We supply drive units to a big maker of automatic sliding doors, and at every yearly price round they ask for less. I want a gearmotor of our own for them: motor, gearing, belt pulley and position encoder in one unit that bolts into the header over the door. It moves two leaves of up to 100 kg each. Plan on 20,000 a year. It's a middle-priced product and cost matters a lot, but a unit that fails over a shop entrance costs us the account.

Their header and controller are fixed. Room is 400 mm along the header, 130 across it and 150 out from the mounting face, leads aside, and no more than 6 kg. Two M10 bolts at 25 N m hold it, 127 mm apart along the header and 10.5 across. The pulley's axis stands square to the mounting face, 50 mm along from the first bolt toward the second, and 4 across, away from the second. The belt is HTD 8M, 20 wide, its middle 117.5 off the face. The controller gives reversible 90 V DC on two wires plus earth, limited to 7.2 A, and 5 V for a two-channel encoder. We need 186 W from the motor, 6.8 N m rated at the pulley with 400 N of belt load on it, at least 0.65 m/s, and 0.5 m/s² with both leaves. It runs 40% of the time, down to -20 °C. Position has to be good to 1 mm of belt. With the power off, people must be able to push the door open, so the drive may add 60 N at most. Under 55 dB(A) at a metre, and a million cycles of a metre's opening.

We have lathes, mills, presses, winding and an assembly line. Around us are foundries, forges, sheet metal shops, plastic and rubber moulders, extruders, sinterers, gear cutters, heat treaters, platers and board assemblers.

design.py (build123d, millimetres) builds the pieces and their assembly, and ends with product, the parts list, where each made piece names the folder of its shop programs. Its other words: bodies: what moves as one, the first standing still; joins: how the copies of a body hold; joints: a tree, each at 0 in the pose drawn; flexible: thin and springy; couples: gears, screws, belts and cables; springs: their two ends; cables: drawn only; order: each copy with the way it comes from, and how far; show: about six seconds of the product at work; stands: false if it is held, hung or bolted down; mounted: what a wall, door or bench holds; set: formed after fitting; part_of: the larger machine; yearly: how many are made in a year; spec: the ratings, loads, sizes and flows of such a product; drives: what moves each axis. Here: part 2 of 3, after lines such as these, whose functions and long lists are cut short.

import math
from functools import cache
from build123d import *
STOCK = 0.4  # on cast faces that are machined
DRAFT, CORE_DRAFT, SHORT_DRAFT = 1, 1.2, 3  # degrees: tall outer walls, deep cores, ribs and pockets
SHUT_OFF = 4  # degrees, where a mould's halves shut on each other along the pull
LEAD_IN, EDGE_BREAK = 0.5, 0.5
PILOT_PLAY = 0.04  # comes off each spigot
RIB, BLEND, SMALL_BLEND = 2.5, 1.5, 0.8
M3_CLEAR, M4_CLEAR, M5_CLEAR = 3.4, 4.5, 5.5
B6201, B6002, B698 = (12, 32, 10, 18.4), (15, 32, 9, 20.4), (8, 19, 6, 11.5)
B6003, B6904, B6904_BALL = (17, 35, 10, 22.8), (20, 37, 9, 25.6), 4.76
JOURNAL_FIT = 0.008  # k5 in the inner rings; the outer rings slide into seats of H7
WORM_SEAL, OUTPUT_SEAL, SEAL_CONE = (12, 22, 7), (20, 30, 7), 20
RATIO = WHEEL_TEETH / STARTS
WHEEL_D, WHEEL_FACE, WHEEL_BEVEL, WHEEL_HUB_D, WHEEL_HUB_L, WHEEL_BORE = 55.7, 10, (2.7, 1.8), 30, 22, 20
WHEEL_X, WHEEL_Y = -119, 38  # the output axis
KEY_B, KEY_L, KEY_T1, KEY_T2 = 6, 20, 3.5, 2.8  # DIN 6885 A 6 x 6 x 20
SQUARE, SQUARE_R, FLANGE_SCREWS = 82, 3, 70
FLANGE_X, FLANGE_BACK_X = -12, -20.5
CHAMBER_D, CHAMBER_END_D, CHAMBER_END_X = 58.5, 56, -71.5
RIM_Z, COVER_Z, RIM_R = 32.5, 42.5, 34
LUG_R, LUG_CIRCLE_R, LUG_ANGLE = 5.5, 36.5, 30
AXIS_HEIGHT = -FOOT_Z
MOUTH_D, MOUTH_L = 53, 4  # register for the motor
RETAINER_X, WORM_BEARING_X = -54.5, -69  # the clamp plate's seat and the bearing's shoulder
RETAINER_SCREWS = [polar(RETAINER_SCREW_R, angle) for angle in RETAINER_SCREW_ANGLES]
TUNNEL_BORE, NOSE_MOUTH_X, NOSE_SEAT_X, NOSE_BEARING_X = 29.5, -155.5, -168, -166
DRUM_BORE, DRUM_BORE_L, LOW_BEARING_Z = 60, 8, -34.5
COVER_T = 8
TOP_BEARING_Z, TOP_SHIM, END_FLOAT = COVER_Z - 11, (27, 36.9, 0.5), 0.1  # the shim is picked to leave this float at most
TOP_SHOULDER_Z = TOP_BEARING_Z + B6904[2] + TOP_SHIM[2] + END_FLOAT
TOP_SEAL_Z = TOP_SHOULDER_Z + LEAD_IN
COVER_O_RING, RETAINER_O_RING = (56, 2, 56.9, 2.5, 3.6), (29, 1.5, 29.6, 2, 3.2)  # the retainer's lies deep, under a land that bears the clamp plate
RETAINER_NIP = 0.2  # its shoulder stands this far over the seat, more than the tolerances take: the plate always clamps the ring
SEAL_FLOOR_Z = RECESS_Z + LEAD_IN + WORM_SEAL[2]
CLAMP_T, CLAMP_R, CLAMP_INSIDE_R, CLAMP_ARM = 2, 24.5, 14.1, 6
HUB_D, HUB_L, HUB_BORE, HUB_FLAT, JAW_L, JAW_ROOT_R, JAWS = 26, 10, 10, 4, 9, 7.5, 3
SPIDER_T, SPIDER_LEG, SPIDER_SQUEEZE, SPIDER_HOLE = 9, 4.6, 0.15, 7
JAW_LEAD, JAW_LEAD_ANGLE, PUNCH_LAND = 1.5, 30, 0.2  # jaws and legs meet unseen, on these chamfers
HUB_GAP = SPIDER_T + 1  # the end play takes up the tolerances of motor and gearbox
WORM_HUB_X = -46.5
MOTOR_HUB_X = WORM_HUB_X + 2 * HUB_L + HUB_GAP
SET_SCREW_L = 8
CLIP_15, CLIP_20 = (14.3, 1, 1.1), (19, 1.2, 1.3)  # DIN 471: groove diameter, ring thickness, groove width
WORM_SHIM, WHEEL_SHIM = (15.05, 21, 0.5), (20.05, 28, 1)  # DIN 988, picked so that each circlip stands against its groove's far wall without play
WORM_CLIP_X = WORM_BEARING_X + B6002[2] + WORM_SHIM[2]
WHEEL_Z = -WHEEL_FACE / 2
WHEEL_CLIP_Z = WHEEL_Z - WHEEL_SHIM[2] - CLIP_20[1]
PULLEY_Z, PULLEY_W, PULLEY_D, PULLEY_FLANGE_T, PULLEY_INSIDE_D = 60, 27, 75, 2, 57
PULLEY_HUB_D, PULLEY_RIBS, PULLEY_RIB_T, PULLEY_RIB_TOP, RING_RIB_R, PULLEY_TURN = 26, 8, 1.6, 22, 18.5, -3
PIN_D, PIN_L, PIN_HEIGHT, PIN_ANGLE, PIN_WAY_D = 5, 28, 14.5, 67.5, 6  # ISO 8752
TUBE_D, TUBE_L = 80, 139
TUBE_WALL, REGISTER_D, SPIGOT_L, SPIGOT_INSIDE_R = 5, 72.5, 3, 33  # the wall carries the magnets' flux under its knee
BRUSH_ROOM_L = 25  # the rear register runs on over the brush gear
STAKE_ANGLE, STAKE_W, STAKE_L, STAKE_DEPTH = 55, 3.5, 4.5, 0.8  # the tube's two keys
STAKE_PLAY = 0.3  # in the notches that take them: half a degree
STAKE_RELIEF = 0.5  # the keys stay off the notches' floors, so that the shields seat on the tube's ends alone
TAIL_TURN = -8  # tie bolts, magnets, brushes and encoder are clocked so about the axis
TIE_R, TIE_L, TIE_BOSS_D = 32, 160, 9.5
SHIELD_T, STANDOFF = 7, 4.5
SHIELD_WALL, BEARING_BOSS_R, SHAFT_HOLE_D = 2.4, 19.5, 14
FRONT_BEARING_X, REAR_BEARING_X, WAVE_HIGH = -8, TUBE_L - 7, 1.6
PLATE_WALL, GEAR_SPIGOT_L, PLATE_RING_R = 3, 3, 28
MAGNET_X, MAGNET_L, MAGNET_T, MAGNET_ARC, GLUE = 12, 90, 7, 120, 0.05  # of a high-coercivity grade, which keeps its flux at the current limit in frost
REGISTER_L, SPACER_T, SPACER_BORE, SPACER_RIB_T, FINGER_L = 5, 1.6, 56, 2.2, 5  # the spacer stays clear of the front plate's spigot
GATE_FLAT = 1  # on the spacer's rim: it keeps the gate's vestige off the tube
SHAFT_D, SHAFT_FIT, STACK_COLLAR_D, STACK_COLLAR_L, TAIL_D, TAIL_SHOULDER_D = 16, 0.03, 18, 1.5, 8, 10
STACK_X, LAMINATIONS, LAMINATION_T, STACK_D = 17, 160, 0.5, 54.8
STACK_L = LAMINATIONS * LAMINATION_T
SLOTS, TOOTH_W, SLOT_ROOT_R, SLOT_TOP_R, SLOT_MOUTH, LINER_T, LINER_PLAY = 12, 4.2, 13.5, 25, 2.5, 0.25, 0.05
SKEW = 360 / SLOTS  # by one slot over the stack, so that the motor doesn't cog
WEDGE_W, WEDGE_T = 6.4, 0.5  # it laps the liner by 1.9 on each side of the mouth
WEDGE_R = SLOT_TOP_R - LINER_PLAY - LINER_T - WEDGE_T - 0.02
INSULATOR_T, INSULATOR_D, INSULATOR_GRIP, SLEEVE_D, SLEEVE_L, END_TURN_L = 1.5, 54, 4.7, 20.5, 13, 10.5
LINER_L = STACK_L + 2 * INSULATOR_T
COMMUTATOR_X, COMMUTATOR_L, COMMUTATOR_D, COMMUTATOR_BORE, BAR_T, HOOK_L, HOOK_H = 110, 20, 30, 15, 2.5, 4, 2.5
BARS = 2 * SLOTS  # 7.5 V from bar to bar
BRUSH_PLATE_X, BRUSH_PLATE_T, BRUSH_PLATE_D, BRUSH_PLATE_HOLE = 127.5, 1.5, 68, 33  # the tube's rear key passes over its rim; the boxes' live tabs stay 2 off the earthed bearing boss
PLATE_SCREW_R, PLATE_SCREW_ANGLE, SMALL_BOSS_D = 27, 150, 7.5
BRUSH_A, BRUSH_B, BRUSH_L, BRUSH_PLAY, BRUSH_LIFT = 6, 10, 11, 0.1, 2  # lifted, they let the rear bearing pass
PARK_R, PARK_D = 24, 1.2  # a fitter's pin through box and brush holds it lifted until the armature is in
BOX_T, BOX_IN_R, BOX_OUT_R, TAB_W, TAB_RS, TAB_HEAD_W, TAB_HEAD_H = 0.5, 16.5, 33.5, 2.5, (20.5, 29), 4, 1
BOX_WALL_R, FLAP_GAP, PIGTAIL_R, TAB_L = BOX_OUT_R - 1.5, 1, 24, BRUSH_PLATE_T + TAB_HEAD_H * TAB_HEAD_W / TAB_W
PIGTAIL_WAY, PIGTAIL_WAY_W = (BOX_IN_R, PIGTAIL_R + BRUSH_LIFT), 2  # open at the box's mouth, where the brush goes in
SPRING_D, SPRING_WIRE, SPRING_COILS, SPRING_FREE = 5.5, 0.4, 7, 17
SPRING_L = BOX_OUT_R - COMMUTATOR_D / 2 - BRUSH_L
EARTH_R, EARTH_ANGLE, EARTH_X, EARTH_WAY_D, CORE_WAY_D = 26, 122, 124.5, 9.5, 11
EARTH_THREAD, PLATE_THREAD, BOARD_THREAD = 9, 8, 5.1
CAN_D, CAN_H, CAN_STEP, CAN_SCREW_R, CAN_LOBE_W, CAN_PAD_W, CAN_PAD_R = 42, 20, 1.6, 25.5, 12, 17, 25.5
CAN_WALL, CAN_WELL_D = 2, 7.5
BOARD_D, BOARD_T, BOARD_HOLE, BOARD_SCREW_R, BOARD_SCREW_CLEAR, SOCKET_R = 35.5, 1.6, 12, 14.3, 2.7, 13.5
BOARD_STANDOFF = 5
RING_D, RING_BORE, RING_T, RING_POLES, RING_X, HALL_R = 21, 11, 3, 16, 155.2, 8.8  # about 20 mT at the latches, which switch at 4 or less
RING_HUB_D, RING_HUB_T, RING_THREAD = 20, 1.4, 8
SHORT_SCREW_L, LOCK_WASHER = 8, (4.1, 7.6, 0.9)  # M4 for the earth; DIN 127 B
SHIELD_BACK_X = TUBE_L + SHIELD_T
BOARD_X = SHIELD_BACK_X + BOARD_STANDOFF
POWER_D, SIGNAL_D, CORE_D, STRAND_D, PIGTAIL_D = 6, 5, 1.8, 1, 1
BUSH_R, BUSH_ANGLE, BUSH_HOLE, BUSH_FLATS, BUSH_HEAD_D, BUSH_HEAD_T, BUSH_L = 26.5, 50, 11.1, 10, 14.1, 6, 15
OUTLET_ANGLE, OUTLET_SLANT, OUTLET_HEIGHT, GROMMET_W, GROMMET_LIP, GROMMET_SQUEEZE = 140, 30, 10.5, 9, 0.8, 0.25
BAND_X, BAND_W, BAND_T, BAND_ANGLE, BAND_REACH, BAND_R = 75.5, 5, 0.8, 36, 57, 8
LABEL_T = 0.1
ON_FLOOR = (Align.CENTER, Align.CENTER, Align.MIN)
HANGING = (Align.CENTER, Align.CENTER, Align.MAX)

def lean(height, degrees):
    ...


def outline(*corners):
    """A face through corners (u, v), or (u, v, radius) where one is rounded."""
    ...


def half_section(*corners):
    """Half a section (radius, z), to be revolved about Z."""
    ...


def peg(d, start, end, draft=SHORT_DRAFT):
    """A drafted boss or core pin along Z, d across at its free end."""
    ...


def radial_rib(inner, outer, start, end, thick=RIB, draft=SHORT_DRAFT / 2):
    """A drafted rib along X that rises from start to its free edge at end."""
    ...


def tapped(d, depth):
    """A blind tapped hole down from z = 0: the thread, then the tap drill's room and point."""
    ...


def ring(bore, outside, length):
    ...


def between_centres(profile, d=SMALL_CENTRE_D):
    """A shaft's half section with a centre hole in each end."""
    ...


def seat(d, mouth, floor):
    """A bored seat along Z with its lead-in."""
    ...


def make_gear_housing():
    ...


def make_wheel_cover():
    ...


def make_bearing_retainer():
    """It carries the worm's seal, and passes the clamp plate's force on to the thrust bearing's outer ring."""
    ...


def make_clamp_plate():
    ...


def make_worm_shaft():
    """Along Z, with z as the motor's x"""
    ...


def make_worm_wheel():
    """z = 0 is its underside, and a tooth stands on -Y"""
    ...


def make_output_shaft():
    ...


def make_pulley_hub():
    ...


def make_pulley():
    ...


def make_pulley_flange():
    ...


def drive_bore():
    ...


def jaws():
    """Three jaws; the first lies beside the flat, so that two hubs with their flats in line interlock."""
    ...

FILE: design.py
def coupling_hub_compact():
    top, flank = HUB_L + JAW_L, SPIDER_LEG / 2 + PUNCH_LAND
    tip = flank + lean(JAW_LEAD, JAW_LEAD_ANGLE)
    with BuildPart() as lead_in:
        extrude(Plane.YZ * outline((-flank, top - JAW_LEAD), (flank, top - JAW_LEAD), (tip, top), (-tip, top)), HUB_D, both=True)
    with BuildPart() as hub:
        Cylinder(HUB_D / 2, top, align=ON_FLOOR)
        with BuildSketch(Plane.XY.offset(HUB_L)):
            Circle(HUB_D)
            add(jaws(), mode=Mode.SUBTRACT)
        extrude(amount=JAW_L, mode=Mode.SUBTRACT)
        with PolarLocations(0, JAWS, 90):
            add(lead_in.part, mode=Mode.SUBTRACT)
        extrude(drive_bore(), HUB_L, mode=Mode.SUBTRACT)
    return hub.part


def make_coupling_hub():
    with BuildPart() as hub:
        add(coupling_hub_compact())
        with Locations(Plane((0, 0, HUB_L / 2), z_dir=(0, 1, 0))):
            Cylinder(2, HUB_D, align=ON_FLOOR, mode=Mode.SUBTRACT)  # M4 set screw
    return hub.part


def make_spider():
    """z = 0 is its middle"""
    half, straight, core, hole = SPIDER_T / 2, SPIDER_T / 2 - JAW_LEAD, JAW_ROOT_R - 0.3, SPIDER_HOLE / 2
    with BuildPart() as legs:
        with BuildSketch():
            RectangleRounded(HUB_D - 1, SPIDER_LEG + SPIDER_SQUEEZE, 1.4)
        extrude(amount=straight, taper=0.7)
        extrude(legs.faces().sort_by(Axis.Z)[-1], JAW_LEAD, taper=JAW_LEAD_ANGLE)
    with BuildPart() as spider:
        revolve(half_section((0, 0), (core, 0), (core - 0.05, straight), (core - 0.5, half), (0, half)), Axis.Z)
        with PolarLocations(0, JAWS, 90):
            add(legs.part)
        revolve(half_section((0, 0), (hole, 0), (hole + 0.1, half), (0, half)), Axis.Z, mode=Mode.SUBTRACT)
        mirror(about=Plane.XY)
    return spider.part


# ---------------------------------------------------------------- motor; these pieces are built with Z along the motor


def stake_key(start):
    """The notch that takes the tube's key."""
    with BuildPart() as notch:
        with Locations((REGISTER_D / 2 - STAKE_DEPTH - 0.3, 0, start)):
            Box(TUBE_WALL, STAKE_W + STAKE_PLAY, SPIGOT_L + STOCK, align=(Align.MIN, Align.CENTER, Align.MIN))
    return notch.part


def front_plate_casting():
    """z = 0 is the tube's seat."""
    back, floor, b, spigot = FLANGE_X - STOCK, FLANGE_X + PLATE_WALL, B6201[1] / 2 - STOCK, SPIGOT_L + STOCK
    shoulder, ring, waist = FRONT_BEARING_X + STOCK, MOUTH_D / 2 + 0.3, -PLATE_WALL / 2
    with BuildPart() as casting:
        for end, taper in ((back, 1.5), (STOCK, 45)):  # the edge toward the tube is broken by a cast chamfer
            with BuildSketch(Plane.XY.offset(-EDGE_BREAK)):
                RectangleRounded(SQUARE + 0.4, SQUARE + 0.4, SQUARE_R)
            extrude(amount=end + EDGE_BREAK, taper=taper)
        revolve(half_section((0, 0), (REGISTER_D / 2 + 1.5, 0), (REGISTER_D / 2 + 1.5, STOCK),
            (REGISTER_D / 2 + 0.45, STOCK, 0.6), (REGISTER_D / 2 + 0.3, spigot), (0, spigot)), Axis.Z)
        revolve(half_section((ring + 1.5, floor), (ring + 1.5, back), (ring + 0.15, back, 0.6), (ring, back - GEAR_SPIGOT_L),
            (ring - 3.3, back - GEAR_SPIGOT_L), (ring - 3.6, back, SMALL_BLEND), (0, back), (0, floor)), Axis.Z)
        revolve(half_section(
            (BEARING_BOSS_R, spigot), (SPIGOT_INSIDE_R, spigot), (SPIGOT_INSIDE_R - 0.2, 0, 1), (PLATE_RING_R, 0, 1),
            (PLATE_RING_R - 0.5, floor, 1.5), (BEARING_BOSS_R + 0.6, floor, 1.5)), Axis.Z, mode=Mode.SUBTRACT)
        with PolarLocations(0, 6, 90 + TAIL_TURN):
            add(radial_rib(BEARING_BOSS_R - 1, PLATE_RING_R + 1, floor - 1, -2))
        fillet(casting.edges(Select.NEW), SMALL_BLEND)
        with PolarLocations(TIE_R - 0.5, 2, 90 + TAIL_TURN):
            add(peg(TIE_BOSS_D - 0.7, floor - 1, spigot, 2))
        revolve(half_section((0, spigot), (b + 0.15, spigot), (b - 0.3, shoulder, 0.8), (b - 2.5, shoulder), (b - 2.6, floor, 0.8), (0, floor)), Axis.Z, mode=Mode.SUBTRACT)
        with BuildSketch(Plane.XY.offset(back)) as pockets:  # they core the corners out
            Rectangle(SQUARE - 2 * PLATE_WALL, SQUARE - 2 * PLATE_WALL)
            Circle(PLATE_RING_R + PLATE_WALL - 0.5, mode=Mode.SUBTRACT)
            with GridLocations(FLANGE_SCREWS + 1, FLANGE_SCREWS + 1, 2, 2):
                Circle(5.5, mode=Mode.SUBTRACT)
            Rectangle(SQUARE, RIB, mode=Mode.SUBTRACT)
            Rectangle(TIE_BOSS_D, SQUARE + 10, rotation=TAIL_TURN, mode=Mode.SUBTRACT)
            fillet(pockets.vertices(), 1.5)
        extrude(pockets.sketch, -back - PLATE_WALL, dir=(0, 0, 1), taper=SHORT_DRAFT, mode=Mode.SUBTRACT)
        fillet(casting.edges().filter_by_position(Axis.Z, -PLATE_WALL - 0.01, -PLATE_WALL + 0.01), SMALL_BLEND)
        with GridLocations(FLANGE_SCREWS, FLANGE_SCREWS, 2, 2):
            add([peg(3, end, -EDGE_BREAK, 2) for end in (back, STOCK)], mode=Mode.SUBTRACT)  # cored, then drilled
        with PolarLocations(TIE_R, 2, 90 + TAIL_TURN):
            add([peg(2.8, back, waist, 2), peg(2.8, spigot, waist)], mode=Mode.SUBTRACT)
        with PolarLocations(0, 1, STAKE_ANGLE):
            add(stake_key(STOCK), mode=Mode.SUBTRACT)
    return casting.part


def make_front_plate():
    tube, gear, end = (REGISTER_D - PILOT_PLAY) / 2, (MOUTH_D - PILOT_PLAY) / 2, FLANGE_X - GEAR_SPIGOT_L
    with BuildPart() as plate:
        add(front_plate_casting())
        revolve(half_section((SQUARE, 0), (tube, 0), (tube, SPIGOT_L - LEAD_IN), (tube - LEAD_IN, SPIGOT_L), (0, SPIGOT_L), (0, 5), (SQUARE, 5)), Axis.Z, mode=Mode.SUBTRACT)
        revolve(half_section((SQUARE, FLANGE_X), (gear, FLANGE_X), (gear, end + LEAD_IN), (gear - LEAD_IN, end), (0, end), (0, end - 2), (SQUARE, end - 2)),
            Axis.Z, mode=Mode.SUBTRACT)
        add(seat(B6201[1], SPIGOT_L, FRONT_BEARING_X), mode=Mode.SUBTRACT)
        Cylinder(SHAFT_HOLE_D / 2, SQUARE, mode=Mode.SUBTRACT)
        with GridLocations(FLANGE_SCREWS, FLANGE_SCREWS, 2, 2):
            Cylinder(M4_CLEAR / 2, 2 * SQUARE, mode=Mode.SUBTRACT)
        with PolarLocations(TIE_R, 2, 90 + TAIL_TURN):
            Cylinder(2.5, 2 * SQUARE, mode=Mode.SUBTRACT)  # M5
    return plate.part


def rear_shield_casting():
    """z = 0 is the tube's seat; the tie bolts stand on Y."""
    wall, spigot, boss, b = SHIELD_T - SHIELD_WALL, -SPIGOT_L - STOCK, REAR_BEARING_X - TUBE_L - STOCK, B6201[1] / 2 - STOCK
    floor = boss + B6201[2] + WAVE_HIGH
    with BuildPart() as casting:
        revolve(half_section(
            (0, SHIELD_T), (TUBE_D / 2 - 0.3, SHIELD_T, 1.2), (TUBE_D / 2, -STOCK), (REGISTER_D / 2 + 0.45, -STOCK, 0.6),
            (REGISTER_D / 2 + 0.3, spigot), (SPIGOT_INSIDE_R + 0.7, spigot),
            (SPIGOT_INSIDE_R + 0.3, wall, 0.8), (BEARING_BOSS_R + 0.3, wall, 1), (BEARING_BOSS_R - 0.3, boss), (b + 0.15, boss),
            (b - 0.3, floor, 0.8), (0, floor)), Axis.Z)
        for angle, count in ((0, 4), (PLATE_SCREW_ANGLE, 2), (EARTH_ANGLE, 1)):
            with PolarLocations(0, count, angle):
                add(radial_rib(BEARING_BOSS_R - 1, SPIGOT_INSIDE_R + 1.5, wall + 1, 0))
            fillet(casting.edges(Select.NEW), 0.6)
        with PolarLocations(TIE_R, 2, 90):
            add([peg(TIE_BOSS_D, SHIELD_T - 1, SHIELD_T + STANDOFF), peg(TIE_BOSS_D, wall + 1, 0)])
            add([peg(4, end, SHIELD_T - 1, 2) for end in (SHIELD_T + STANDOFF, spigot)], mode=Mode.SUBTRACT)  # cored, then drilled
        with PolarLocations(BOARD_SCREW_R, 2):
            add(peg(5.5, SHIELD_T - 1, SHIELD_T + BOARD_STANDOFF))
        with PolarLocations(CAN_SCREW_R, 2):
            add(peg(SMALL_BOSS_D - 0.5, wall + 1, -1))
        with PolarLocations(PLATE_SCREW_R, 2, PLATE_SCREW_ANGLE):
            add(peg(SMALL_BOSS_D - 0.5, wall + 1, BRUSH_PLATE_X + BRUSH_PLATE_T - TUBE_L, 1.5))
        with PolarLocations(EARTH_R, 1, EARTH_ANGLE):
            add(peg(SMALL_BOSS_D + 0.5, wall + 1, EARTH_X - TUBE_L, 1.5))
        with PolarLocations(BUSH_R, 1, BUSH_ANGLE):  # the bushing sits in a well, its head flush
            well = SHIELD_T - BUSH_HEAD_T
            add(two_flats(BUSH_HEAD_D + 5.8, BUSH_FLATS + 7, wall + 1, well - SHIELD_WALL))
            add([two_flats(BUSH_HEAD_D + 1.2, BUSH_FLATS + 3.6, SHIELD_T, well), two_flats(BUSH_HOLE + 0.2, BUSH_FLATS + 0.2, well, well - SHIELD_WALL)], mode=Mode.SUBTRACT)
        with PolarLocations(0, 1, STAKE_ANGLE - TAIL_TURN):
            add(stake_key(-SPIGOT_L - 2 * STOCK), mode=Mode.SUBTRACT)
    return casting.part


def two_flats(d, flats, start, end):
    """A drafted round with two flats, as a strain relief bushing has it; d and flats hold at start."""
    with BuildPart() as part:
        with BuildSketch(Plane.XY.offset(start)):
            Circle(d / 2)
            Rectangle(flats, d, mode=Mode.INTERSECT)
        extrude(amount=end - start, taper=SHORT_DRAFT)
    return part.part


def make_rear_shield():
    tube, boss = (REGISTER_D - PILOT_PLAY) / 2, REAR_BEARING_X - TUBE_L
    with BuildPart() as shield:
        add(rear_shield_casting())
        revolve(half_section((TUBE_D, 0), (tube, 0), (tube, LEAD_IN - SPIGOT_L), (tube - LEAD_IN, -SPIGOT_L),
            (SPIGOT_INSIDE_R + 0.3, -SPIGOT_L), (SPIGOT_INSIDE_R + 0.3, -5), (TUBE_D, -5)), Axis.Z, mode=Mode.SUBTRACT)
        with Locations((0, 0, boss)):
            Cylinder(BEARING_BOSS_R + 1, 1, align=HANGING, mode=Mode.SUBTRACT)
        add(seat(B6201[1], boss, boss + B6201[2] + WAVE_HIGH), mode=Mode.SUBTRACT)
        Cylinder(SHAFT_HOLE_D / 2, TUBE_D, mode=Mode.SUBTRACT)
        with PolarLocations(TIE_R, 2, 90):
            Cylinder(M5_CLEAR / 2, TUBE_D, mode=Mode.SUBTRACT)
        with PolarLocations(CAN_SCREW_R, 2):
            Cylinder(1.5, TUBE_D, mode=Mode.SUBTRACT)  # M3
        with Locations((0, 0, SHIELD_T + BOARD_STANDOFF)), PolarLocations(BOARD_SCREW_R, 2):
            add(tapped(2.5, BOARD_THREAD), mode=Mode.SUBTRACT)
        with Locations((0, 0, BRUSH_PLATE_X + BRUSH_PLATE_T - TUBE_L)), PolarLocations(PLATE_SCREW_R, 2, PLATE_SCREW_ANGLE):
            add(tapped(3, PLATE_THREAD), rotation=(180, 0, 0), mode=Mode.SUBTRACT)
        with Locations((0, 0, EARTH_X - TUBE_L)), PolarLocations(EARTH_R, 1, EARTH_ANGLE):
            add(tapped(4, EARTH_THREAD), rotation=(180, 0, 0), mode=Mode.SUBTRACT)
    return shield.part


def tube_registers():
    """Corners (radius, depth) from each end inward: a shoulder stops the spacer at the front, and a cone leads the magnets in from the rear"""
    bore, register = TUBE_D / 2 - TUBE_WALL, REGISTER_D / 2
    return [[(register + 0.3, 0), (register, 0.3), (register, depth), (bore, depth + cone)] for depth, cone in ((REGISTER_L, 0), (BRUSH_ROOM_L, register - bore))]


def motor_tube_blank():
    r = TUBE_D / 2
    front, rear = [[*reversed(corners), (r - 0.3, 0), (r, 0.3)] for corners in tube_registers()]
    with BuildPart() as tube:
        revolve(half_section(*front, *[(u, TUBE_L - v) for u, v in reversed(rear)]), Axis.Z)
    return tube.part


def make_motor_tube():
    """A key is struck in at each end before assembly; the keys clock the magnets' spacer and both shields."""
    with BuildPart() as tube:
        add(motor_tube_blank())
        for end, way in ((0, 1), (TUBE_L, -1)):
            for r, start, deep, mode in ((REGISTER_D / 2, STOCK + STAKE_RELIEF, 2 * STAKE_DEPTH, Mode.ADD), (TUBE_D / 2, 0, TUBE_WALL, Mode.SUBTRACT)):
                side = [(STAKE_W / 2, end + way * start), (STAKE_W / 2, end + way * STAKE_L, 1.2)]
                mark = Plane.YZ.offset(r - STAKE_DEPTH) * outline(*side, *[(-u, *rest) for u, *rest in reversed(side)])
                extrude(Rot(Z=STAKE_ANGLE) * mark, deep, mode=mode)
    return tube.part


def make_magnet_spacer():
    """Keyed in the tube's front register, it sets both magnets' angle and depth. z is the motor's x, and the poles lie on X"""
    inner, outer, start = SPACER_BORE / 2 + 1, REGISTER_D / 2 - 2, REGISTER_L - SPACER_T
    beside = SPACER_RIB_T / 2 - lean(MAGNET_X - REGISTER_L, DRAFT) + GLUE
    with BuildPart() as spacer:
        with Locations((0, 0, start)):
            add(ring(SPACER_BORE, REGISTER_D - 2 * GLUE, SPACER_T))
        with Locations((REGISTER_D / 2 - GATE_FLAT, 0, start)):
            Box(GATE_FLAT, REGISTER_D, SPACER_T, align=(Align.MIN, Align.CENTER, Align.MIN), mode=Mode.SUBTRACT)
        for angle, shift, top in ((MAGNET_ARC / 3, 0, MAGNET_X), (MAGNET_ARC / 2, beside, MAGNET_X + FINGER_L)):  # a magnet stands on two ribs, between two fingers
            for side in (1, -1):
                with BuildSketch(Plane.XY.offset(REGISTER_L)):
                    with PolarLocations(0, 2, side * angle), Locations((inner, side * shift)):
                        Rectangle(outer - inner, SPACER_RIB_T, align=(Align.MIN, Align.CENTER))
                extrude(amount=top - REGISTER_L, taper=DRAFT)
        with PolarLocations(TIE_R, 2, 90):
            Cylinder(M5_CLEAR / 2, REGISTER_L, align=ON_FLOOR, mode=Mode.SUBTRACT)
        with PolarLocations(0, 1, STAKE_ANGLE - TAIL_TURN):
            add(stake_key(start), mode=Mode.SUBTRACT)
    return spacer.part


def make_magnet():
    r = TUBE_D / 2 - TUBE_WALL - GLUE
    with BuildPart() as magnet:
        revolve(Rot(Z=-MAGNET_ARC / 2) * half_section((r - MAGNET_T + GLUE, 0, 1), (r, 0, 0.5), (r, MAGNET_L, 0.5), (r - MAGNET_T + GLUE, MAGNET_L, 1)), Axis.Z, MAGNET_ARC)
    return magnet.part


def armature_shaft_profile():
    """Corners (radius, x) from the coupling to the encoder's magnet. The stack is pressed on from the front up to a collar, the commutator from the tail up to a shoulder."""
    journal, drive, tail = (B6201[0] + JOURNAL_FIT) / 2, (HUB_BORE - PILOT_PLAY) / 2, (TAIL_D - PILOT_PLAY) / 2
    body, collar, neck, stack = (SHAFT_D + SHAFT_FIT) / 2, STACK_COLLAR_D / 2, (COMMUTATOR_BORE + SHAFT_FIT) / 2, STACK_X + STACK_L
    start, front, rear, end = MOTOR_HUB_X - HUB_L + 0.5, FRONT_BEARING_X + B6201[2], REAR_BEARING_X + B6201[2] + 1, RING_X + RING_T
    return [
        (drive - LEAD_IN, start), (drive, start + LEAD_IN), (drive, MOTOR_HUB_X), (journal - 0.4, MOTOR_HUB_X),
        (journal, MOTOR_HUB_X + 1), (journal, front), (body - 0.4, front), (body, front + 1),
        (body, stack), (collar, stack), (collar, stack + STACK_COLLAR_L), (body, stack + STACK_COLLAR_L),
        (body, COMMUTATOR_X - 0.5), (body - 0.15, COMMUTATOR_X), (neck, COMMUTATOR_X),
        (neck, REAR_BEARING_X - 1), (neck - 0.4, REAR_BEARING_X), (journal, REAR_BEARING_X), (journal, rear - LEAD_IN),
        (journal - LEAD_IN, rear), (TAIL_SHOULDER_D / 2, rear), (TAIL_SHOULDER_D / 2, RING_X - 0.5),
        (tail, RING_X - 0.5), (tail, end - LEAD_IN), (tail - LEAD_IN, end)]


def make_armature_shaft():
    """With z as the motor's x"""
    profile = armature_shaft_profile()
    with BuildPart() as shaft:
        revolve(between_centres(profile), Axis.Z)
        with Locations((0, HUB_FLAT - PILOT_PLAY, MOTOR_HUB_X)):
            Box(HUB_D, HUB_D, HUB_L, align=(Align.CENTER, Align.MIN, Align.MAX), mode=Mode.SUBTRACT)
        with Locations((0, 0, profile[-1][1])):
            add(tapped(3, RING_THREAD), mode=Mode.SUBTRACT)
    return shaft.part


def slot_corners(inset=0):
    """One side of a winding slot on +X, between teeth with parallel flanks."""
    half = math.pi / SLOTS
    return [(r, r * math.tan(half) - (TOOTH_W / 2 + inset) / math.cos(half)) for r in (SLOT_ROOT_R + inset, SLOT_TOP_R - inset)]


def slot_outline(inset=0, mouth=0):
    """A slot's corners, with its opening to the rim where mouth is given."""
    (r0, w0), (r1, w1) = slot_corners(inset)
    side = [(r0, w0, 1 - inset), (r1, w1, 1.2 - inset)] + ([(r1, mouth / 2), (STACK_D / 2 + 1, mouth / 2)] if mouth else [])
    return side + [(r, -w, *round_) for r, w, *round_ in reversed(side)]


def slotted_disc(d, inset=0):
    with BuildSketch() as face:
        Circle(d / 2)
        with PolarLocations(0, SLOTS):
            add(outline(*slot_outline(inset, SLOT_MOUTH)), mode=Mode.SUBTRACT)
    return face.sketch


def make_lamination():
    with BuildPart() as lamination:
        extrude(slotted_disc(STACK_D), LAMINATION_T)
        Cylinder(SHAFT_D / 2, LAMINATION_T, align=ON_FLOOR, mode=Mode.SUBTRACT)
    return lamination.part


def make_end_insulator():
    """It keeps the end turns off the stack and the shaft, and its recess takes the shaft's collar"""
    bore, recess, deep = SHAFT_D / 2, STACK_COLLAR_D / 2 + 0.1, STACK_COLLAR_L + 0.1
    with BuildPart() as insulator:
        extrude(slotted_disc(INSULATOR_D, -0.1), INSULATOR_T)
        revolve(half_section((0, INSULATOR_T), (SLEEVE_D / 2 + 0.3, INSULATOR_T), (SLEEVE_D / 2 - 0.7, SLEEVE_L), (0, SLEEVE_L)), Axis.Z)
        revolve(half_section((0, 0), (recess + 0.05, 0), (recess, deep), (bore + 0.2, deep), (bore - 0.02, deep + 0.3), (bore - 0.02, INSULATOR_GRIP),
            (bore + 0.1, INSULATOR_GRIP + 0.2), (bore + 0.25, SLEEVE_L), (0, SLEEVE_L)), Axis.Z, mode=Mode.SUBTRACT)
    return insulator.part


def skew(z):
    """The slots' angle at z from the stack's front face."""
    return SKEW * (z / STACK_L - 0.5)


def along_slot(section, length=LINER_L):
    """A section lofted along a skewed slot, through the stack and both insulators; z = 0 is the stack's front face."""
    heights = [STACK_L / 2 + length * k / 4 for k in range(-2, 3)]
    with BuildPart() as part:
        loft([Location((0, 0, z), skew(z)) * section for z in heights])
    return part.part


def make_slot_liner():
    with BuildSketch() as section:
        add(outline(*slot_outline(LINER_PLAY)))
        add(outline(*slot_outline(LINER_PLAY + LINER_T, SLOT_MOUTH)), mode=Mode.SUBTRACT)
    with BuildPart() as liner:
        add(along_slot(section.sketch))
    return liner.part


def make_slot_wedge():
    """It shuts the slot's mouth inside the liner and holds the coils down"""
    with BuildSketch() as section:
        with Locations((WEDGE_R, 0)):
            Rectangle(WEDGE_T, WEDGE_W, align=(Align.MIN, Align.CENTER))
    with BuildPart() as wedge:
        add(along_slot(section.sketch))
    return wedge.part


def make_winding():
    """z = 0 is the stack's front face."""
    inner, top = SLEEVE_D / 2 + 0.35, WEDGE_R - 0.02
    root, narrow = slot_corners(LINER_PLAY + LINER_T + 0.02)[0]
    wide = narrow + lean(top - root, 180 / SLOTS)
    with BuildPart() as winding:
        with PolarLocations(0, SLOTS):
            add(along_slot(outline((root, narrow, 0.8), (top, wide, 0.8), (top, -wide, 0.8), (root, -narrow, 0.8)), LINER_L + 2))
        for face, way in ((-INSULATOR_T, -1), (STACK_L + INSULATOR_T, 1)):
            revolve(half_section((inner, face), (top - 0.05, face), (top - 0.3, face + way * END_TURN_L, 6), (inner - 0.9, face + way * END_TURN_L, 2)), Axis.Z)
        with Locations((0, 0, COMMUTATOR_X - STACK_X)), PolarLocations(COMMUTATOR_D / 2 + HOOK_H / 2, BARS):
            Cylinder(0.6, 4, align=HANGING)  # the coils' ends, welded to the hooks
    return winding.part


def make_commutator_bars():
    r = COMMUTATOR_D / 2
    with BuildPart() as bars:
        revolve(half_section((r - BAR_T, 0), (r, 0), (r, COMMUTATOR_L - LEAD_IN), (r - LEAD_IN, COMMUTATOR_L), (r - BAR_T, COMMUTATOR_L)), Axis.Z)
        with PolarLocations(r, BARS, 180 / BARS):
            Box(BAR_T, 0.6, 2 * COMMUTATOR_L, mode=Mode.SUBTRACT)
        with PolarLocations(r, BARS):
            Box(2 * HOOK_H, 2, 1.2, align=ON_FLOOR)
        with PolarLocations(r + HOOK_H, BARS):
            Box(1, 2, HOOK_L, align=(Align.MAX, Align.CENTER, Align.MIN))
    return bars.part


def make_commutator_hub():
    return ring(COMMUTATOR_BORE, COMMUTATOR_D - 2 * BAR_T, COMMUTATOR_L)


BOX_HALF = (BRUSH_A + BRUSH_PLAY) / 2  # inside the brush box
BOX_H = BRUSH_B + BRUSH_PLAY


def make_brush_plate():
    """The brushes lie on X."""
    with BuildPart() as plate:
        with BuildSketch() as flat:
            Circle(BRUSH_PLATE_D / 2)
            with PolarLocations(BRUSH_PLATE_D / 2, 2, 90):
                SlotOverall(2 * (BRUSH_PLATE_D / 2 - TIE_R) + 7, 7, mode=Mode.SUBTRACT)  # the tie bolts pass here
            fillet(flat.vertices().filter_by(lambda v: math.hypot(v.X, v.Y) > BRUSH_PLATE_D / 2 - 0.1 and abs(v.Y) > TIE_R), 1)
            Circle(BRUSH_PLATE_HOLE / 2, mode=Mode.SUBTRACT)
            with PolarLocations(PLATE_SCREW_R, 2, PLATE_SCREW_ANGLE):
                Circle(M3_CLEAR / 2, mode=Mode.SUBTRACT)
            with Locations(polar(EARTH_R, EARTH_ANGLE)):
                Circle(EARTH_WAY_D / 2, mode=Mode.SUBTRACT)
            with Locations(polar(BUSH_R, BUSH_ANGLE)):
                Circle(CORE_WAY_D / 2, mode=Mode.SUBTRACT)
            with Locations(*tab_slots()):
                Rectangle(TAB_W + 0.3, BRUSH_PLATE_T, mode=Mode.SUBTRACT)
        extrude(amount=BRUSH_PLATE_T)
    return plate.part


def tab_slots():
    """The slots' outer edges locate the boxes."""
    return [(way * r, side * (BOX_HALF + BOX_T + 0.05 - BRUSH_PLATE_T / 2)) for way in (1, -1) for r in TAB_RS for side in (1, -1)]


def brush_box_blank(tab_l=TAB_L):
    """Folded, before its tabs are staked; it stands on z = 0 with x as the radius"""
    t, wide, roof, back = BOX_T, BOX_HALF + BOX_T, BOX_H + BOX_T, BOX_OUT_R + BOX_T
    with BuildPart() as box:
        channel = outline((-wide, 0), (-wide, roof, 2 * t), (wide, roof, 2 * t), (wide, 0), (BOX_HALF, 0), (BOX_HALF, BOX_H, t), (-BOX_HALF, BOX_H, t), (-BOX_HALF, 0))
        extrude(Plane.YZ.offset(BOX_IN_R) * channel, BOX_WALL_R - BOX_IN_R)
        flap = outline((BOX_OUT_R - 2, BOX_H), (BOX_OUT_R, BOX_H, t), (BOX_OUT_R, FLAP_GAP), (back, FLAP_GAP), (back, roof, 2 * t), (BOX_OUT_R - 2, roof))
        extrude(Plane.XZ * flap, BOX_HALF - t, both=True)  # the spring's seat
        with Locations(*[(r, side * (BOX_HALF + t / 2)) for r in TAB_RS for side in (1, -1)]):
            Box(TAB_W, t, tab_l, align=HANGING)
        with BuildSketch(Plane.XY.offset(BOX_H)):
            with Locations((sum(PIGTAIL_WAY) / 2, 0)):
                SlotCenterToCenter(PIGTAIL_WAY[1] - PIGTAIL_WAY[0], PIGTAIL_WAY_W)  # for the brush's pigtail
        extrude(amount=t, mode=Mode.SUBTRACT)
        with Locations((PARK_R, 0, BOX_H / 2)):
            Cylinder(PARK_D / 2, 2 * wide, rotation=(90, 0, 0), mode=Mode.SUBTRACT)
    return box.part


def make_brush_box():
    with BuildPart() as box:
        add(brush_box_blank(BRUSH_PLATE_T))
        with Locations(*[(r, side * (BOX_HALF + BOX_T / 2), -BRUSH_PLATE_T) for r in TAB_RS for side in (1, -1)]):
            Box(TAB_HEAD_W, BOX_T, TAB_HEAD_H, align=HANGING)  # staked behind the plate
    return box.part

def make_brush():
    """x is the radius"""
    r = COMMUTATOR_D / 2
    with BuildPart() as brush:
        with Locations((r - 1, 0, BRUSH_PLAY / 2)):
            Box(BRUSH_L + 1, BRUSH_A, BRUSH_B, align=(Align.MIN, Align.CENTER, Align.MIN))
        chamfer(brush.edges().filter_by(Axis.X), 0.5)
        Cylinder(r, 3 * BRUSH_B, mode=Mode.SUBTRACT)  # bedded in
        with Locations((PARK_R - BRUSH_LIFT, 0, BOX_H / 2)):
            Cylinder(PARK_D / 2, BRUSH_A, rotation=(90, 0, 0), mode=Mode.SUBTRACT)
    return brush.part


def make_brush_spring():
    """It presses with 2.3 N on a new brush and 1.1 N on a worn one."""
    return ring(SPRING_D - 2 * SPRING_WIRE, SPRING_D, SPRING_L)


def make_encoder_board():
    with BuildPart() as board:
        with BuildSketch():
            Circle(BOARD_D / 2)
            Circle(BOARD_HOLE / 2, mode=Mode.SUBTRACT)
            with PolarLocations(BOARD_SCREW_R, 2):
                Circle(BOARD_SCREW_CLEAR / 2, mode=Mode.SUBTRACT)
        extrude(amount=BOARD_T)
    return board.part


def make_magnet_hub():
    """The encoder's magnet is bonded on it, from z = 0; its screw clamps steel on the shaft's end, and it comes off with the magnet"""
    pilot, top = RING_BORE / 2 - GLUE, RING_T + RING_HUB_T
    with BuildPart() as hub:
        revolve(half_section((0, 0), (pilot - 0.3, 0), (pilot, 0.3), (pilot, RING_T), (RING_HUB_D / 2, RING_T), (RING_HUB_D / 2, top), (0, top)), Axis.Z)
        add(seat(TAIL_D, 0, RING_T), mode=Mode.SUBTRACT)
        Cylinder(M3_CLEAR / 2, top, align=ON_FLOOR, mode=Mode.SUBTRACT)
    return hub.part


def crowned(plan, height, edge):
    """A drafted prism with its top edge rounded."""
    with BuildPart() as part:
        extrude(plan, height, taper=DRAFT)
        fillet(part.faces().sort_by(Axis.Z)[-1].edges(), edge)
    return part.part


def encoder_shell(inset):
    """The cover's round body, its two pads and its screw lobes; with an inset, the room in the body and pads."""
    with BuildSketch() as pads:
        RectangleRounded(CAN_PAD_W - 2 * inset, 2 * (CAN_PAD_R - inset), 3.4 - inset)
    with BuildSketch() as lobes:
        SlotCenterToCenter(2 * CAN_SCREW_R, CAN_LOBE_W)
    r, top, edge = CAN_D / 2 - inset, CAN_H - inset, 1.3 - inset / 4
    with BuildPart() as shell:
        revolve(half_section((0, 0), (r, 0), (r - lean(top, DRAFT), top, edge), (0, top)), Axis.Z)
        add(crowned(pads.sketch, top - CAN_STEP, edge))
        if not inset:
            add(crowned(lobes.sketch, top - CAN_STEP, 0.8))
    return shell.part


def make_encoder_cover():
    with BuildPart() as cover:
        add(encoder_shell(0))
        add(encoder_shell(CAN_WALL), mode=Mode.SUBTRACT)
        with PolarLocations(CAN_SCREW_R, 2):
            add(peg(CAN_WELL_D - 0.5, CAN_H, CAN_WALL, DRAFT), mode=Mode.SUBTRACT)
            Cylinder(M3_CLEAR / 2, CAN_WALL, align=ON_FLOOR, mode=Mode.SUBTRACT)
        add(outlet_notch(), rotation=(0, 0, OUTLET_ANGLE), mode=Mode.SUBTRACT)
    return cover.part


OUTLET_IN_WALL = Pos((CAN_D - CAN_WALL) / 2, 0, OUTLET_HEIGHT) * Rot(Y=-OUTLET_SLANT)  # the lead leaves along its X


def outlet_notch(grow=0):
    """The notch in the cover's wall, on +X, that the grommet slides into."""
    r = GROMMET_W / 2 + grow
    mouth, roof = r + lean(OUTLET_HEIGHT, SHUT_OFF), r - lean(r, SHUT_OFF)
    side = outline((-mouth, 0), (mouth, 0), (roof, OUTLET_HEIGHT + r, r - 0.2), (-roof, OUTLET_HEIGHT + r, r - 0.2))
    with BuildPart() as notch:
        extrude(Plane.YZ.offset(CAN_D / 2 - 3 * CAN_WALL) * side, 4 * CAN_WALL)
    return notch.part


def make_lead_grommet():
    """It shuts the notch and is bonded on the signal lead, so that its lips take a pull"""
    outside, inside = CAN_D / 2 - lean(OUTLET_HEIGHT, DRAFT) / 2, CAN_D / 2 - CAN_WALL - lean(OUTLET_HEIGHT, DRAFT)
    with BuildPart() as grommet:
        add(outlet_notch(GROMMET_SQUEEZE))
        add(outlet_notch(GROMMET_LIP) - ring(2 * inside, 2 * outside, CAN_H))  # a lip on each side of the wall
        add(ring(2 * (inside - GROMMET_LIP), 2 * (outside + GROMMET_LIP), CAN_H), mode=Mode.INTERSECT)
        with Locations(OUTLET_IN_WALL):
            Cylinder(SIGNAL_D / 2 - GROMMET_SQUEEZE, CAN_H, rotation=(0, 90, 0), mode=Mode.SUBTRACT)
    return grommet.part


# ---------------------------------------------------------------- bought parts


def make_inner_ring(size, ball=0):
    with BuildPart() as inner:
        add(ring(size[0], size[3], size[2]))
        if ball:
            with Locations((0, 0, size[2] / 2)):
                Torus((size[0] + size[1]) / 4, 0.51 * ball, mode=Mode.SUBTRACT)  # the raceway
    return inner.part


def make_outer_ring(size, ball=0):
    """With the room of balls, cage and shields"""
    with BuildPart() as outer:
        add(ring(size[3] + 0.5, size[1], size[2]))
        chamfer(outer.edges().filter_by(GeomType.CIRCLE).group_by(SortBy.RADIUS)[-1], 0.3)
        if ball:
            with Locations((0, 0, size[2] / 2)):
                Torus((size[0] + size[1]) / 4, ball / 2)
    return outer.part


def make_shaft_seal(size):
    """The air side lies on z = 0."""
    r, h, w = size[0] / 2, (size[1] - size[0]) / 2, size[2]
    case = [(0.93, 0), (1, 0.1), (1, 0.9), (0.93, 1), (0.76, 1), (0.72, 0.95), (0.72, 0.28)]
    lip = [(0.3, 0.28), (0.25, 0.42), (0.3, 0.56), (0.3, 0.76), (0.36, 0.8), (0.36, 0.88), (0.3, 0.95), (0.23, 0.95), (0, 0.72), (0.205, 0.28), (0.22, 0)]
    with BuildPart() as seal:
        with BuildSketch(Plane.XZ):
            add(outline(*[(r + a * h, b * w) for a, b in case], *[(r + a * w, b * w) for a, b in lip]))
            with Locations((r + 0.34 * w, 0.66 * w)):
                Circle(0.07 * w)  # the garter spring
        revolve(axis=Axis.Z)
    return seal.part


def make_o_ring(size):
    bore, cord = size[:2]
    with BuildPart() as o_ring:
        Torus((bore + cord) / 2, cord / 2)
    return o_ring.part


def make_circlip(clip, lug, back, hole, gap):
    inner, across = clip[0] / 2, gap / 2 + hole
    with BuildPart() as circlip:
        with BuildSketch() as flat:
            with Locations((0, 0.2 * back)):
                Circle(inner + 0.8 * back)
            with Locations((-across, -0.6 * inner), (across, -0.6 * inner)):
                Rectangle(2 * hole, inner + lug, align=(Align.CENTER, Align.MAX))
            Circle(inner + lug, mode=Mode.INTERSECT)
            Circle(inner, mode=Mode.SUBTRACT)
            Rectangle(gap, inner + 2 * lug, align=(Align.CENTER, Align.MAX), mode=Mode.SUBTRACT)
            fillet(flat.vertices(), 0.15 * back)
            down = math.sqrt((inner + lug - hole) ** 2 - across**2)
            with Locations((-across, -down), (across, -down)):
                Circle(hole / 2, mode=Mode.SUBTRACT)
        extrude(amount=clip[1])
    return circlip.part


def make_wave_washer():
    """At its working height, where it presses with 50 N; it is 3 high when free."""
    t, wave = 0.4, (WAVE_HIGH - 0.4) / 2
    turns = [math.radians(10 * i) for i in range(36)]
    edges = [Edge.make_spline([(r * math.cos(a), r * math.sin(a), wave + wave * math.cos(3 * a)) for a in turns], periodic=True) for r in (13.2, 15.8)]
    with BuildPart() as washer:
        extrude(Face.make_surface_from_curves(*edges), amount=t, dir=(0, 0, 1))
    return washer.part


def make_lock_washer():
    """Pressed flat."""
    _, outside, thick = LOCK_WASHER
    with BuildPart() as washer:
        add(ring(*LOCK_WASHER))
        with Locations(Location((outside / 2, 0, thick / 2), (30, 0, 0))):
            Box(outside / 2, 0.3, 4 * thick, mode=Mode.SUBTRACT)
    return washer.part


def make_key():
    with BuildPart() as key:
        with BuildSketch():
            SlotOverall(KEY_L, KEY_B)
        extrude(amount=KEY_B)
        chamfer(key.faces().sort_by(Axis.Z)[0].edges() + key.faces().sort_by(Axis.Z)[-1].edges(), 0.3)
    return key.part


def make_spring_pin():
    with BuildPart() as pin:
        with Locations((0, 0, -PIN_L / 2)):
            Cylinder(PIN_D / 2, PIN_L)
            chamfer(pin.edges().filter_by(GeomType.CIRCLE), 1, 0.5)
            Cylinder(PIN_D / 2 - 1, PIN_L, mode=Mode.SUBTRACT)
        with Locations((0, -PIN_D / 2, -PIN_L / 2)):
            Box(0.6, PIN_D, PIN_L, mode=Mode.SUBTRACT)
    return pin.part


def shank(d, length):
    tip = 0.12 * d
    return [(0, -length), (d / 2 - tip, -length), (d / 2, tip - length), (d / 2, 0)]


def make_pan_screw(d, length):
    """ISO 7045"""
    head, high = {2.5: (5, 2.1), 3: (5.6, 2.4), 4: (8, 3.1), 5: (9.5, 3.7)}[d]
    with BuildPart() as screw:
        revolve(half_section(*shank(d, length), (head / 2, 0), (head / 2, high, 0.55 * high), (0, high)), Axis.Z)
        with Locations((0, 0, high)), PolarLocations(0, 2, 0, 180):
            add(extrude(Plane.XZ * outline((-0.28 * head, 0), (0.28 * head, 0), (0.1 * head, -0.65 * high), (-0.1 * head, -0.65 * high)), 0.1 * d, both=True, mode=Mode.PRIVATE),
            mode=Mode.SUBTRACT)
    return screw.part


def make_button_screw(length):
    """ISO 7380 M4"""
    with BuildPart() as screw:
        revolve(half_section(*shank(4, length), (3.8, 0), (3.8, 2.2, 1.8), (0, 2.2)), Axis.Z)
        with BuildSketch(Plane.XY.offset(2.2)):
            RegularPolygon(1.25, 6, major_radius=False)
        extrude(amount=-1.3, mode=Mode.SUBTRACT)
    return screw.part


def make_set_screw():
    """ISO 4026 M4"""
    with BuildPart() as screw:
        revolve(half_section(*shank(4, SET_SCREW_L), (0, 0)), Axis.Z)
        with BuildSketch():
            RegularPolygon(1, 6, major_radius=False)
        extrude(amount=-3.1, mode=Mode.SUBTRACT)
    return screw.part


def make_bushing():
    """Its head seats on z = 0."""
    tail, corner = BUSH_L - BUSH_HEAD_T, POWER_D / 2 - 0.01
    with BuildPart() as bushing:
        Cylinder(BUSH_HOLE / 2 - 0.1, SHIELD_WALL + 0.1, align=HANGING)
        with Locations((0, 0, -tail)):
            Cone(BUSH_HOLE / 2 - 0.9, BUSH_HOLE / 2 + 0.5, tail - SHIELD_WALL - 0.1, align=ON_FLOOR)  # snaps behind the wall
        Box(2 * BUSH_HOLE, BUSH_FLATS - 0.2, 2 * BUSH_L, mode=Mode.INTERSECT)
        with BuildSketch():
            Circle(BUSH_HEAD_D / 2)
            Rectangle(BUSH_HEAD_D, BUSH_FLATS + 2.4, mode=Mode.INTERSECT)
        extrude(amount=BUSH_HEAD_T)
        fillet(bushing.faces().sort_by(Axis.Z)[-1].edges(), 0.8)
        for y, z, length in ((0, -tail, BUSH_L), (0.5, -tail, 0.4 * tail), (-0.5, -0.35 * tail, 0.4 * tail), (0.5, 0.4 * BUSH_HEAD_T, 0.4 * tail)):
            with BuildSketch(Plane.XY.offset(z)):
                with Locations((0, y)):
                    RectangleRounded(POWER_D, POWER_D, corner)
            extrude(amount=length, mode=Mode.SUBTRACT)  # what stays between are the ridges that bend and grip the cord
        Box(2 * BUSH_HOLE, 0.3, tail, align=HANGING, mode=Mode.SUBTRACT)  # the split between its halves
        Box(BUSH_HEAD_D, 0.3, BUSH_HEAD_T, align=(Align.MAX, Align.CENTER, Align.MIN), mode=Mode.SUBTRACT)
    return bushing.part


LUG_T, LUG_BARREL, LUG_NECK, LUG_SLEEVE_L = 0.75, 3.3, 7, 10  # crimp ring terminal M4


def make_earth_terminal():
    with BuildPart() as terminal:
        with BuildSketch():
            Circle(4)
            with Locations((LUG_NECK / 2 - 0.1, 0)):
                Rectangle(LUG_NECK - 0.2, 0.85 * LUG_BARREL)
            Circle(2.15, mode=Mode.SUBTRACT)
        extrude(amount=LUG_T)
        with Locations(Plane.YZ.offset(LUG_NECK - 0.8)), Locations((0, LUG_BARREL / 2)):
            add(ring(LUG_BARREL - 2 * LUG_T, LUG_BARREL, 4.8))
    return terminal.part


def make_earth_sleeve():
    with BuildPart() as sleeve:
        with Locations(Plane.YZ.offset(LUG_NECK)), Locations((0, LUG_BARREL / 2)):
            add(ring(LUG_BARREL + 0.06, LUG_BARREL + 1, LUG_SLEEVE_L))
    return sleeve.part


POWER_PITCH, SIGNAL_PITCH, BOARD_PITCH = 6.35, 4.2, 2  # Universal Mate-N-Lok, Mini-Fit Jr, JST PH


def make_power_plug():
    """The wires enter at x = 0."""
    body, silo, thick, wide = 16, 12, 8, 3 * POWER_PITCH + 1.5
    with BuildPart() as plug:
        Box(body, wide, thick, align=(Align.MIN, Align.CENTER, Align.CENTER))
        fillet(plug.edges().filter_by(Axis.X), 0.6)
        with BuildSketch(Plane.YZ.offset(body)):
            with GridLocations(POWER_PITCH, 0, 3, 1):
                RectangleRounded(5.3, 5.3, 1.6)
                Circle(1.7, mode=Mode.SUBTRACT)
        extrude(amount=silo)
        for side in (1, -1):
            y = wide / 2
            latch = [(0, y - 1), (0, y + 2.6), (2, y + 2.6), (4, y + 3.4), (21, y + 3.4), (24, y + 2.2),
                (24, y + 1.6), (8, y + 1.6), (8, y - 1), (5, y - 1), (5, y + 0.8), (2, y + 0.8), (2, y - 1)]
            extrude(outline(*[(u, side * v) for u, v in latch]), 2.8, both=True)
        with Locations(Plane.YZ), GridLocations(POWER_PITCH, 0, 3, 1):
            Cylinder(2, 5, align=ON_FLOOR, mode=Mode.SUBTRACT)
    return plug.part


def make_signal_plug():
    """The wires enter at x = 0."""
    body, silo, wide = 14, 9.5, 2 * SIGNAL_PITCH + 1.2
    with BuildPart() as plug:
        Box(body, wide, wide, align=(Align.MIN, Align.CENTER, Align.CENTER))
        fillet(plug.edges().filter_by(Axis.X), 0.5)
        with BuildSketch(Plane.YZ.offset(body)):
            with GridLocations(SIGNAL_PITCH, SIGNAL_PITCH, 2, 2):
                RectangleRounded(3.7, 3.7, 0.5)
                Rectangle(2, 2, mode=Mode.SUBTRACT)
        extrude(amount=silo)
        y = wide / 2
        extrude(outline((11, y - 1), (11, y + 1.2), (8, y + 1.6), (8, y + 3), (21, y + 2.6), (22.5, y + 0.8), (20, y + 0.8), (20, y + 1.4), (13, y + 1.4), (13, y - 1)),
            1.8, both=True)
        with Locations(Plane.YZ), GridLocations(SIGNAL_PITCH, SIGNAL_PITCH, 2, 2):
            Box(3, 3, 4, align=ON_FLOOR, mode=Mode.SUBTRACT)
    return plug.part


SOCKET_L, SOCKET_W, SOCKET_H, SOCKET_FLOOR = 9.9, 4.5, 6, 1.5  # JST B4B-PH-K


def make_board_socket():
    with BuildPart() as socket:
        Box(SOCKET_L, SOCKET_W, SOCKET_H, align=ON_FLOOR)
        with Locations((0, 0, SOCKET_FLOOR)):
            Box(SOCKET_L - 1, SOCKET_W - 1, SOCKET_H, align=ON_FLOOR, mode=Mode.SUBTRACT)
            with Locations((0, SOCKET_W / 2, 1)):
                Box(5, 2, SOCKET_H, align=ON_FLOOR, mode=Mode.SUBTRACT)  # the key's way
    return socket.part


def make_board_plug():
    with BuildPart() as plug:
        Box(SOCKET_L - 0.96, SOCKET_W - 0.96, SOCKET_H, align=ON_FLOOR)
        with Locations((0, SOCKET_W / 2 - 0.5, 1.5)):
            Box(4.6, 1, SOCKET_H - 1.5, align=ON_FLOOR)  # the key
        with Locations((0, 0, SOCKET_H)), GridLocations(BOARD_PITCH, 0, 4, 1):
            Box(1.5, 1.5, 2, align=HANGING, mode=Mode.SUBTRACT)
    return plug.part


def make_rubber_band():
    """It lies on the tube and holds the end of the signal lead down."""
    r, centre = TUBE_D / 2, BAND_REACH - BAND_R
    swing = math.degrees(math.acos((r - BAND_R) / centre))
    with BuildPart() as band:
        for grow, mode in ((BAND_T, Mode.ADD), (0, Mode.SUBTRACT)):
            loop = [Vector(polar(centre, BAND_ANGLE)) + Vector(polar(BAND_R + grow, BAND_ANGLE + s)) for s in (-swing, 0, swing)]
            back = [polar(r + grow, BAND_ANGLE + s) for s in (swing, 180, -swing)]
            with BuildSketch():
                with BuildLine():
                    ThreePointArc(*loop)
                    Line(loop[2], back[0])
                    ThreePointArc(*back)
                    Line(back[2], loop[0])
                make_face()
            extrude(amount=BAND_W, mode=mode)
    return band.part


def make_label(x0, x1, y0, y1, d0=TUBE_D, d1=TUBE_D):
    """A blank label on top of a barrel that tapers from d0 to d1, in the motor's own place."""
    with BuildPart() as label:
        revolve(outline((x0, d0 / 2), (x1, d1 / 2), (x1, d1 / 2 + LABEL_T), (x0, d0 / 2 + LABEL_T)), Axis.X)
        with BuildSketch():
            with Locations(((x0 + x1) / 2, (y0 + y1) / 2)):
                RectangleRounded(x1 - x0 - 0.2, y1 - y0, 1.2)
        extrude(amount=TUBE_D, mode=Mode.INTERSECT)
    return label.part


def chamber_d(x):
    return CHAMBER_D + (CHAMBER_END_D - CHAMBER_D) * (x - FLANGE_BACK_X - 2) / (CHAMBER_END_X - FLANGE_BACK_X - 1.5)


# ---------------------------------------------------------------- places

GEARBOX = Pos(Z=AXIS_HEIGHT)
SHAFT_TURN = PULLEY_TURN + PIN_ANGLE
ROTOR_TURN = -RATIO * SHAFT_TURN % 360  # keeps worm and wheel in mesh
FLIP = Rot(Y=180)


def motor(x, turn=0):
    """On the motor's axis, with Z toward the tail."""
    return GEARBOX * Plane.YZ.offset(x).location * Rot(Z=turn)


def tail(x, radius=0, angle=0):
    return motor(x, TAIL_TURN + angle) * Pos(radius)


def rotor(x, turn=0):
    return motor(x, ROTOR_TURN + turn)


def output(z, turn=SHAFT_TURN):
    return GEARBOX * Location((WHEEL_X, WHEEL_Y, z), (0, 0, turn))


POWER_PLUG = GEARBOX * Plane((128.5, 54, 4), x_dir=(0.96, 0.28, 0), z_dir=(-0.15, 0.5, 0.85)).location
SIGNAL_PLUG = GEARBOX * Plane((173.5, 37, 4), x_dir=(0.24, -0.97, 0), z_dir=(0, 0, 1)).location
BOARD = tail(BOARD_X, 0, 180)  # its socket lies beside the outlet, so that no strand crosses the magnet
BOARD_SOCKET = BOARD * Pos(0, -SOCKET_R, BOARD_T) * Rot(Z=180)
EARTH = tail(EARTH_X, EARTH_R, EARTH_ANGLE) * Rot(Z=-EARTH_ANGLE) * Rot(X=180)
BUSH = tail(SHIELD_BACK_X - BUSH_HEAD_T, BUSH_R, BUSH_ANGLE) * Rot(Z=90)
BRUSH_ANGLES = (0, 180)

if __name__ == "__main__":
    lamination, liner, insulator, magnet, hub = make_lamination(), make_slot_liner(), make_end_insulator(), make_magnet(), make_coupling_hub()
    box, brush, spring, set_screw = make_brush_box(), make_brush(), make_brush_spring(), make_set_screw()
    inner_6201, outer_6201, wedge = make_inner_ring(B6201), make_outer_ring(B6201), make_slot_wedge()
    case_screw, short_screw, small_screw, board_screw = make_pan_screw(4, 25), make_pan_screw(4, SHORT_SCREW_L), make_pan_screw(3, 8), make_pan_screw(2.5, 6)
    tie_bolt, retainer_screw = make_pan_screw(5, TIE_L), make_button_screw(10)
    corners = [(y * FLANGE_SCREWS / 2, z * FLANGE_SCREWS / 2) for y in (1, -1) for z in (1, -1)]
    assembly = Compound(children=[
        GEARBOX * make_gear_housing(),  # Gear housing-1
        output(COVER_Z, 0) * make_wheel_cover(),  # Wheel cover-1
        output(COVER_Z - COVER_O_RING[4], 0) * make_o_ring(COVER_O_RING),  # Cover O-ring-1
        output(TOP_SEAL_Z + OUTPUT_SEAL[2], 0) * FLIP * make_shaft_seal(OUTPUT_SEAL),  # Output seal-1
        *[output(COVER_Z + COVER_T, LUG_ANGLE + 120 * k) * Pos(LUG_CIRCLE_R) * case_screw for k in range(3)],  # Case screw
        *[motor(0) * Pos(*corner) * case_screw for corner in corners],  # Case screw
        output(0) * make_output_shaft(),  # Output shaft-1
        output(WHEEL_Z) * make_worm_wheel(),  # Worm wheel-1
        output(WHEEL_Z + WHEEL_HUB_L / 2) * Pos(WHEEL_BORE / 2 - KEY_T1) * Rot(Y=90) * make_key(),  # Wheel key-1
        output(WHEEL_Z - WHEEL_SHIM[2]) * ring(*WHEEL_SHIM),  # Wheel shim-1
        output(WHEEL_CLIP_Z) * make_circlip(CLIP_20, 4, 2.6, 2, 3.6),  # Wheel circlip-1
        output(LOW_BEARING_Z) * make_inner_ring(B6003),  # Bearing 6003 inner ring-1
        output(LOW_BEARING_Z) * make_outer_ring(B6003),  # Bearing 6003 outer ring-1
        output(TOP_BEARING_Z) * make_inner_ring(B6904, B6904_BALL),  # Bearing 6904 inner ring-1
        output(TOP_BEARING_Z) * make_outer_ring(B6904, B6904_BALL),  # Bearing 6904 outer ring-1
        output(TOP_SHOULDER_Z - TOP_SHIM[2]) * ring(*TOP_SHIM),  # Cover shim-1
        output(PULLEY_Z, PULLEY_TURN) * make_pulley_hub(),  # Pulley hub-1
        output(PULLEY_Z, PULLEY_TURN) * make_pulley(),  # Pulley-1
        output(PULLEY_Z, PULLEY_TURN) * make_pulley_flange(),  # Pulley flange-1
        output(PULLEY_Z + PIN_HEIGHT) * Pos(PIN_L / 2) * Rot(Y=90) * make_spring_pin(),  # Pulley pin-1
        rotor(0) * make_worm_shaft(),  # Worm shaft-1
        rotor(NOSE_BEARING_X) * make_inner_ring(B698),  # Bearing 698 inner ring-1
        motor(NOSE_BEARING_X) * make_outer_ring(B698),  # Bearing 698 outer ring-1
        rotor(WORM_BEARING_X) * make_inner_ring(B6002),  # Bearing 6002 inner ring-1
        motor(WORM_BEARING_X) * make_outer_ring(B6002),  # Bearing 6002 outer ring-1
        *[rotor(x) * inner_6201 for x in (FRONT_BEARING_X, REAR_BEARING_X)],  # Bearing 6201 inner ring
        *[motor(x) * outer_6201 for x in (FRONT_BEARING_X, REAR_BEARING_X)],  # Bearing 6201 outer ring
        rotor(WORM_BEARING_X + B6002[2]) * ring(*WORM_SHIM),  # Worm shim-1
        rotor(WORM_CLIP_X) * make_circlip(CLIP_15, 3.6, 2.2, 1.7, 3.3),  # Worm circlip-1
        motor(RETAINER_X) * make_bearing_retainer(),  # Bearing retainer-1
        motor(RETAINER_X - RETAINER_O_RING[4]) * make_o_ring(RETAINER_O_RING),  # Retainer O-ring-1
        motor(RETAINER_X + SEAL_FLOOR_Z) * FLIP * make_shaft_seal(WORM_SEAL),  # Worm seal-1
        motor(RETAINER_X + RETAINER_NIP) * make_clamp_plate(),  # Clamp plate-1
        *[motor(RETAINER_X + RETAINER_NIP + CLAMP_T) * Pos(*place) * retainer_screw for place in RETAINER_SCREWS],  # Retainer screw
        *[place * hub for place in (rotor(WORM_HUB_X), rotor(MOTOR_HUB_X) * FLIP)],  # Coupling hub
        *[rotor(x) * Pos(Y=HUB_FLAT - PILOT_PLAY + SET_SCREW_L) * Rot(X=-90) * set_screw for x in (WORM_HUB_X + HUB_L / 2, MOTOR_HUB_X - HUB_L / 2)],  # Set screw
        rotor(WORM_HUB_X + HUB_L + HUB_GAP / 2) * make_spider(),  # Spider-1
        motor(0) * make_front_plate(),  # Front plate-1
        motor(REAR_BEARING_X + B6201[2]) * make_wave_washer(),  # Wave washer-1
        motor(0) * make_motor_tube(),  # Motor tube-1
        tail(0) * make_magnet_spacer(),  # Magnet spacer-1
        *[tail(MAGNET_X, 0, angle) * magnet for angle in BRUSH_ANGLES],  # Field magnet
        tail(TUBE_L) * make_rear_shield(),  # Rear shield-1
        *[tail(SHIELD_BACK_X + STANDOFF, TIE_R, angle) * tie_bolt for angle in (90, 270)],  # Tie bolt
        rotor(0) * make_armature_shaft(),  # Armature shaft-1
        *[rotor(STACK_X + k * LAMINATION_T, skew((k + 0.5) * LAMINATION_T)) * lamination for k in range(LAMINATIONS)],  # Lamination
        rotor(STACK_X, skew(-INSULATOR_T / 2)) * FLIP * insulator,  # End insulator-1
        rotor(STACK_X + STACK_L, skew(STACK_L + INSULATOR_T / 2)) * insulator,  # End insulator-2
        *[rotor(STACK_X, 360 * k / SLOTS) * liner for k in range(SLOTS)],  # Slot liner
        *[rotor(STACK_X, 360 * k / SLOTS) * wedge for k in range(SLOTS)],  # Slot wedge
        rotor(STACK_X) * make_winding(),  # Armature winding-1
        rotor(COMMUTATOR_X) * make_commutator_hub(),  # Commutator hub-1
        rotor(COMMUTATOR_X) * make_commutator_bars(),  # Commutator bars-1
        tail(BRUSH_PLATE_X) * make_brush_plate(),  # Brush plate-1
        *[tail(BRUSH_PLATE_X, 0, angle) * Rot(X=180) * box for angle in BRUSH_ANGLES],  # Brush box
        *[tail(BRUSH_PLATE_X, 0, angle) * Rot(X=180) * brush for angle in BRUSH_ANGLES],  # Carbon brush
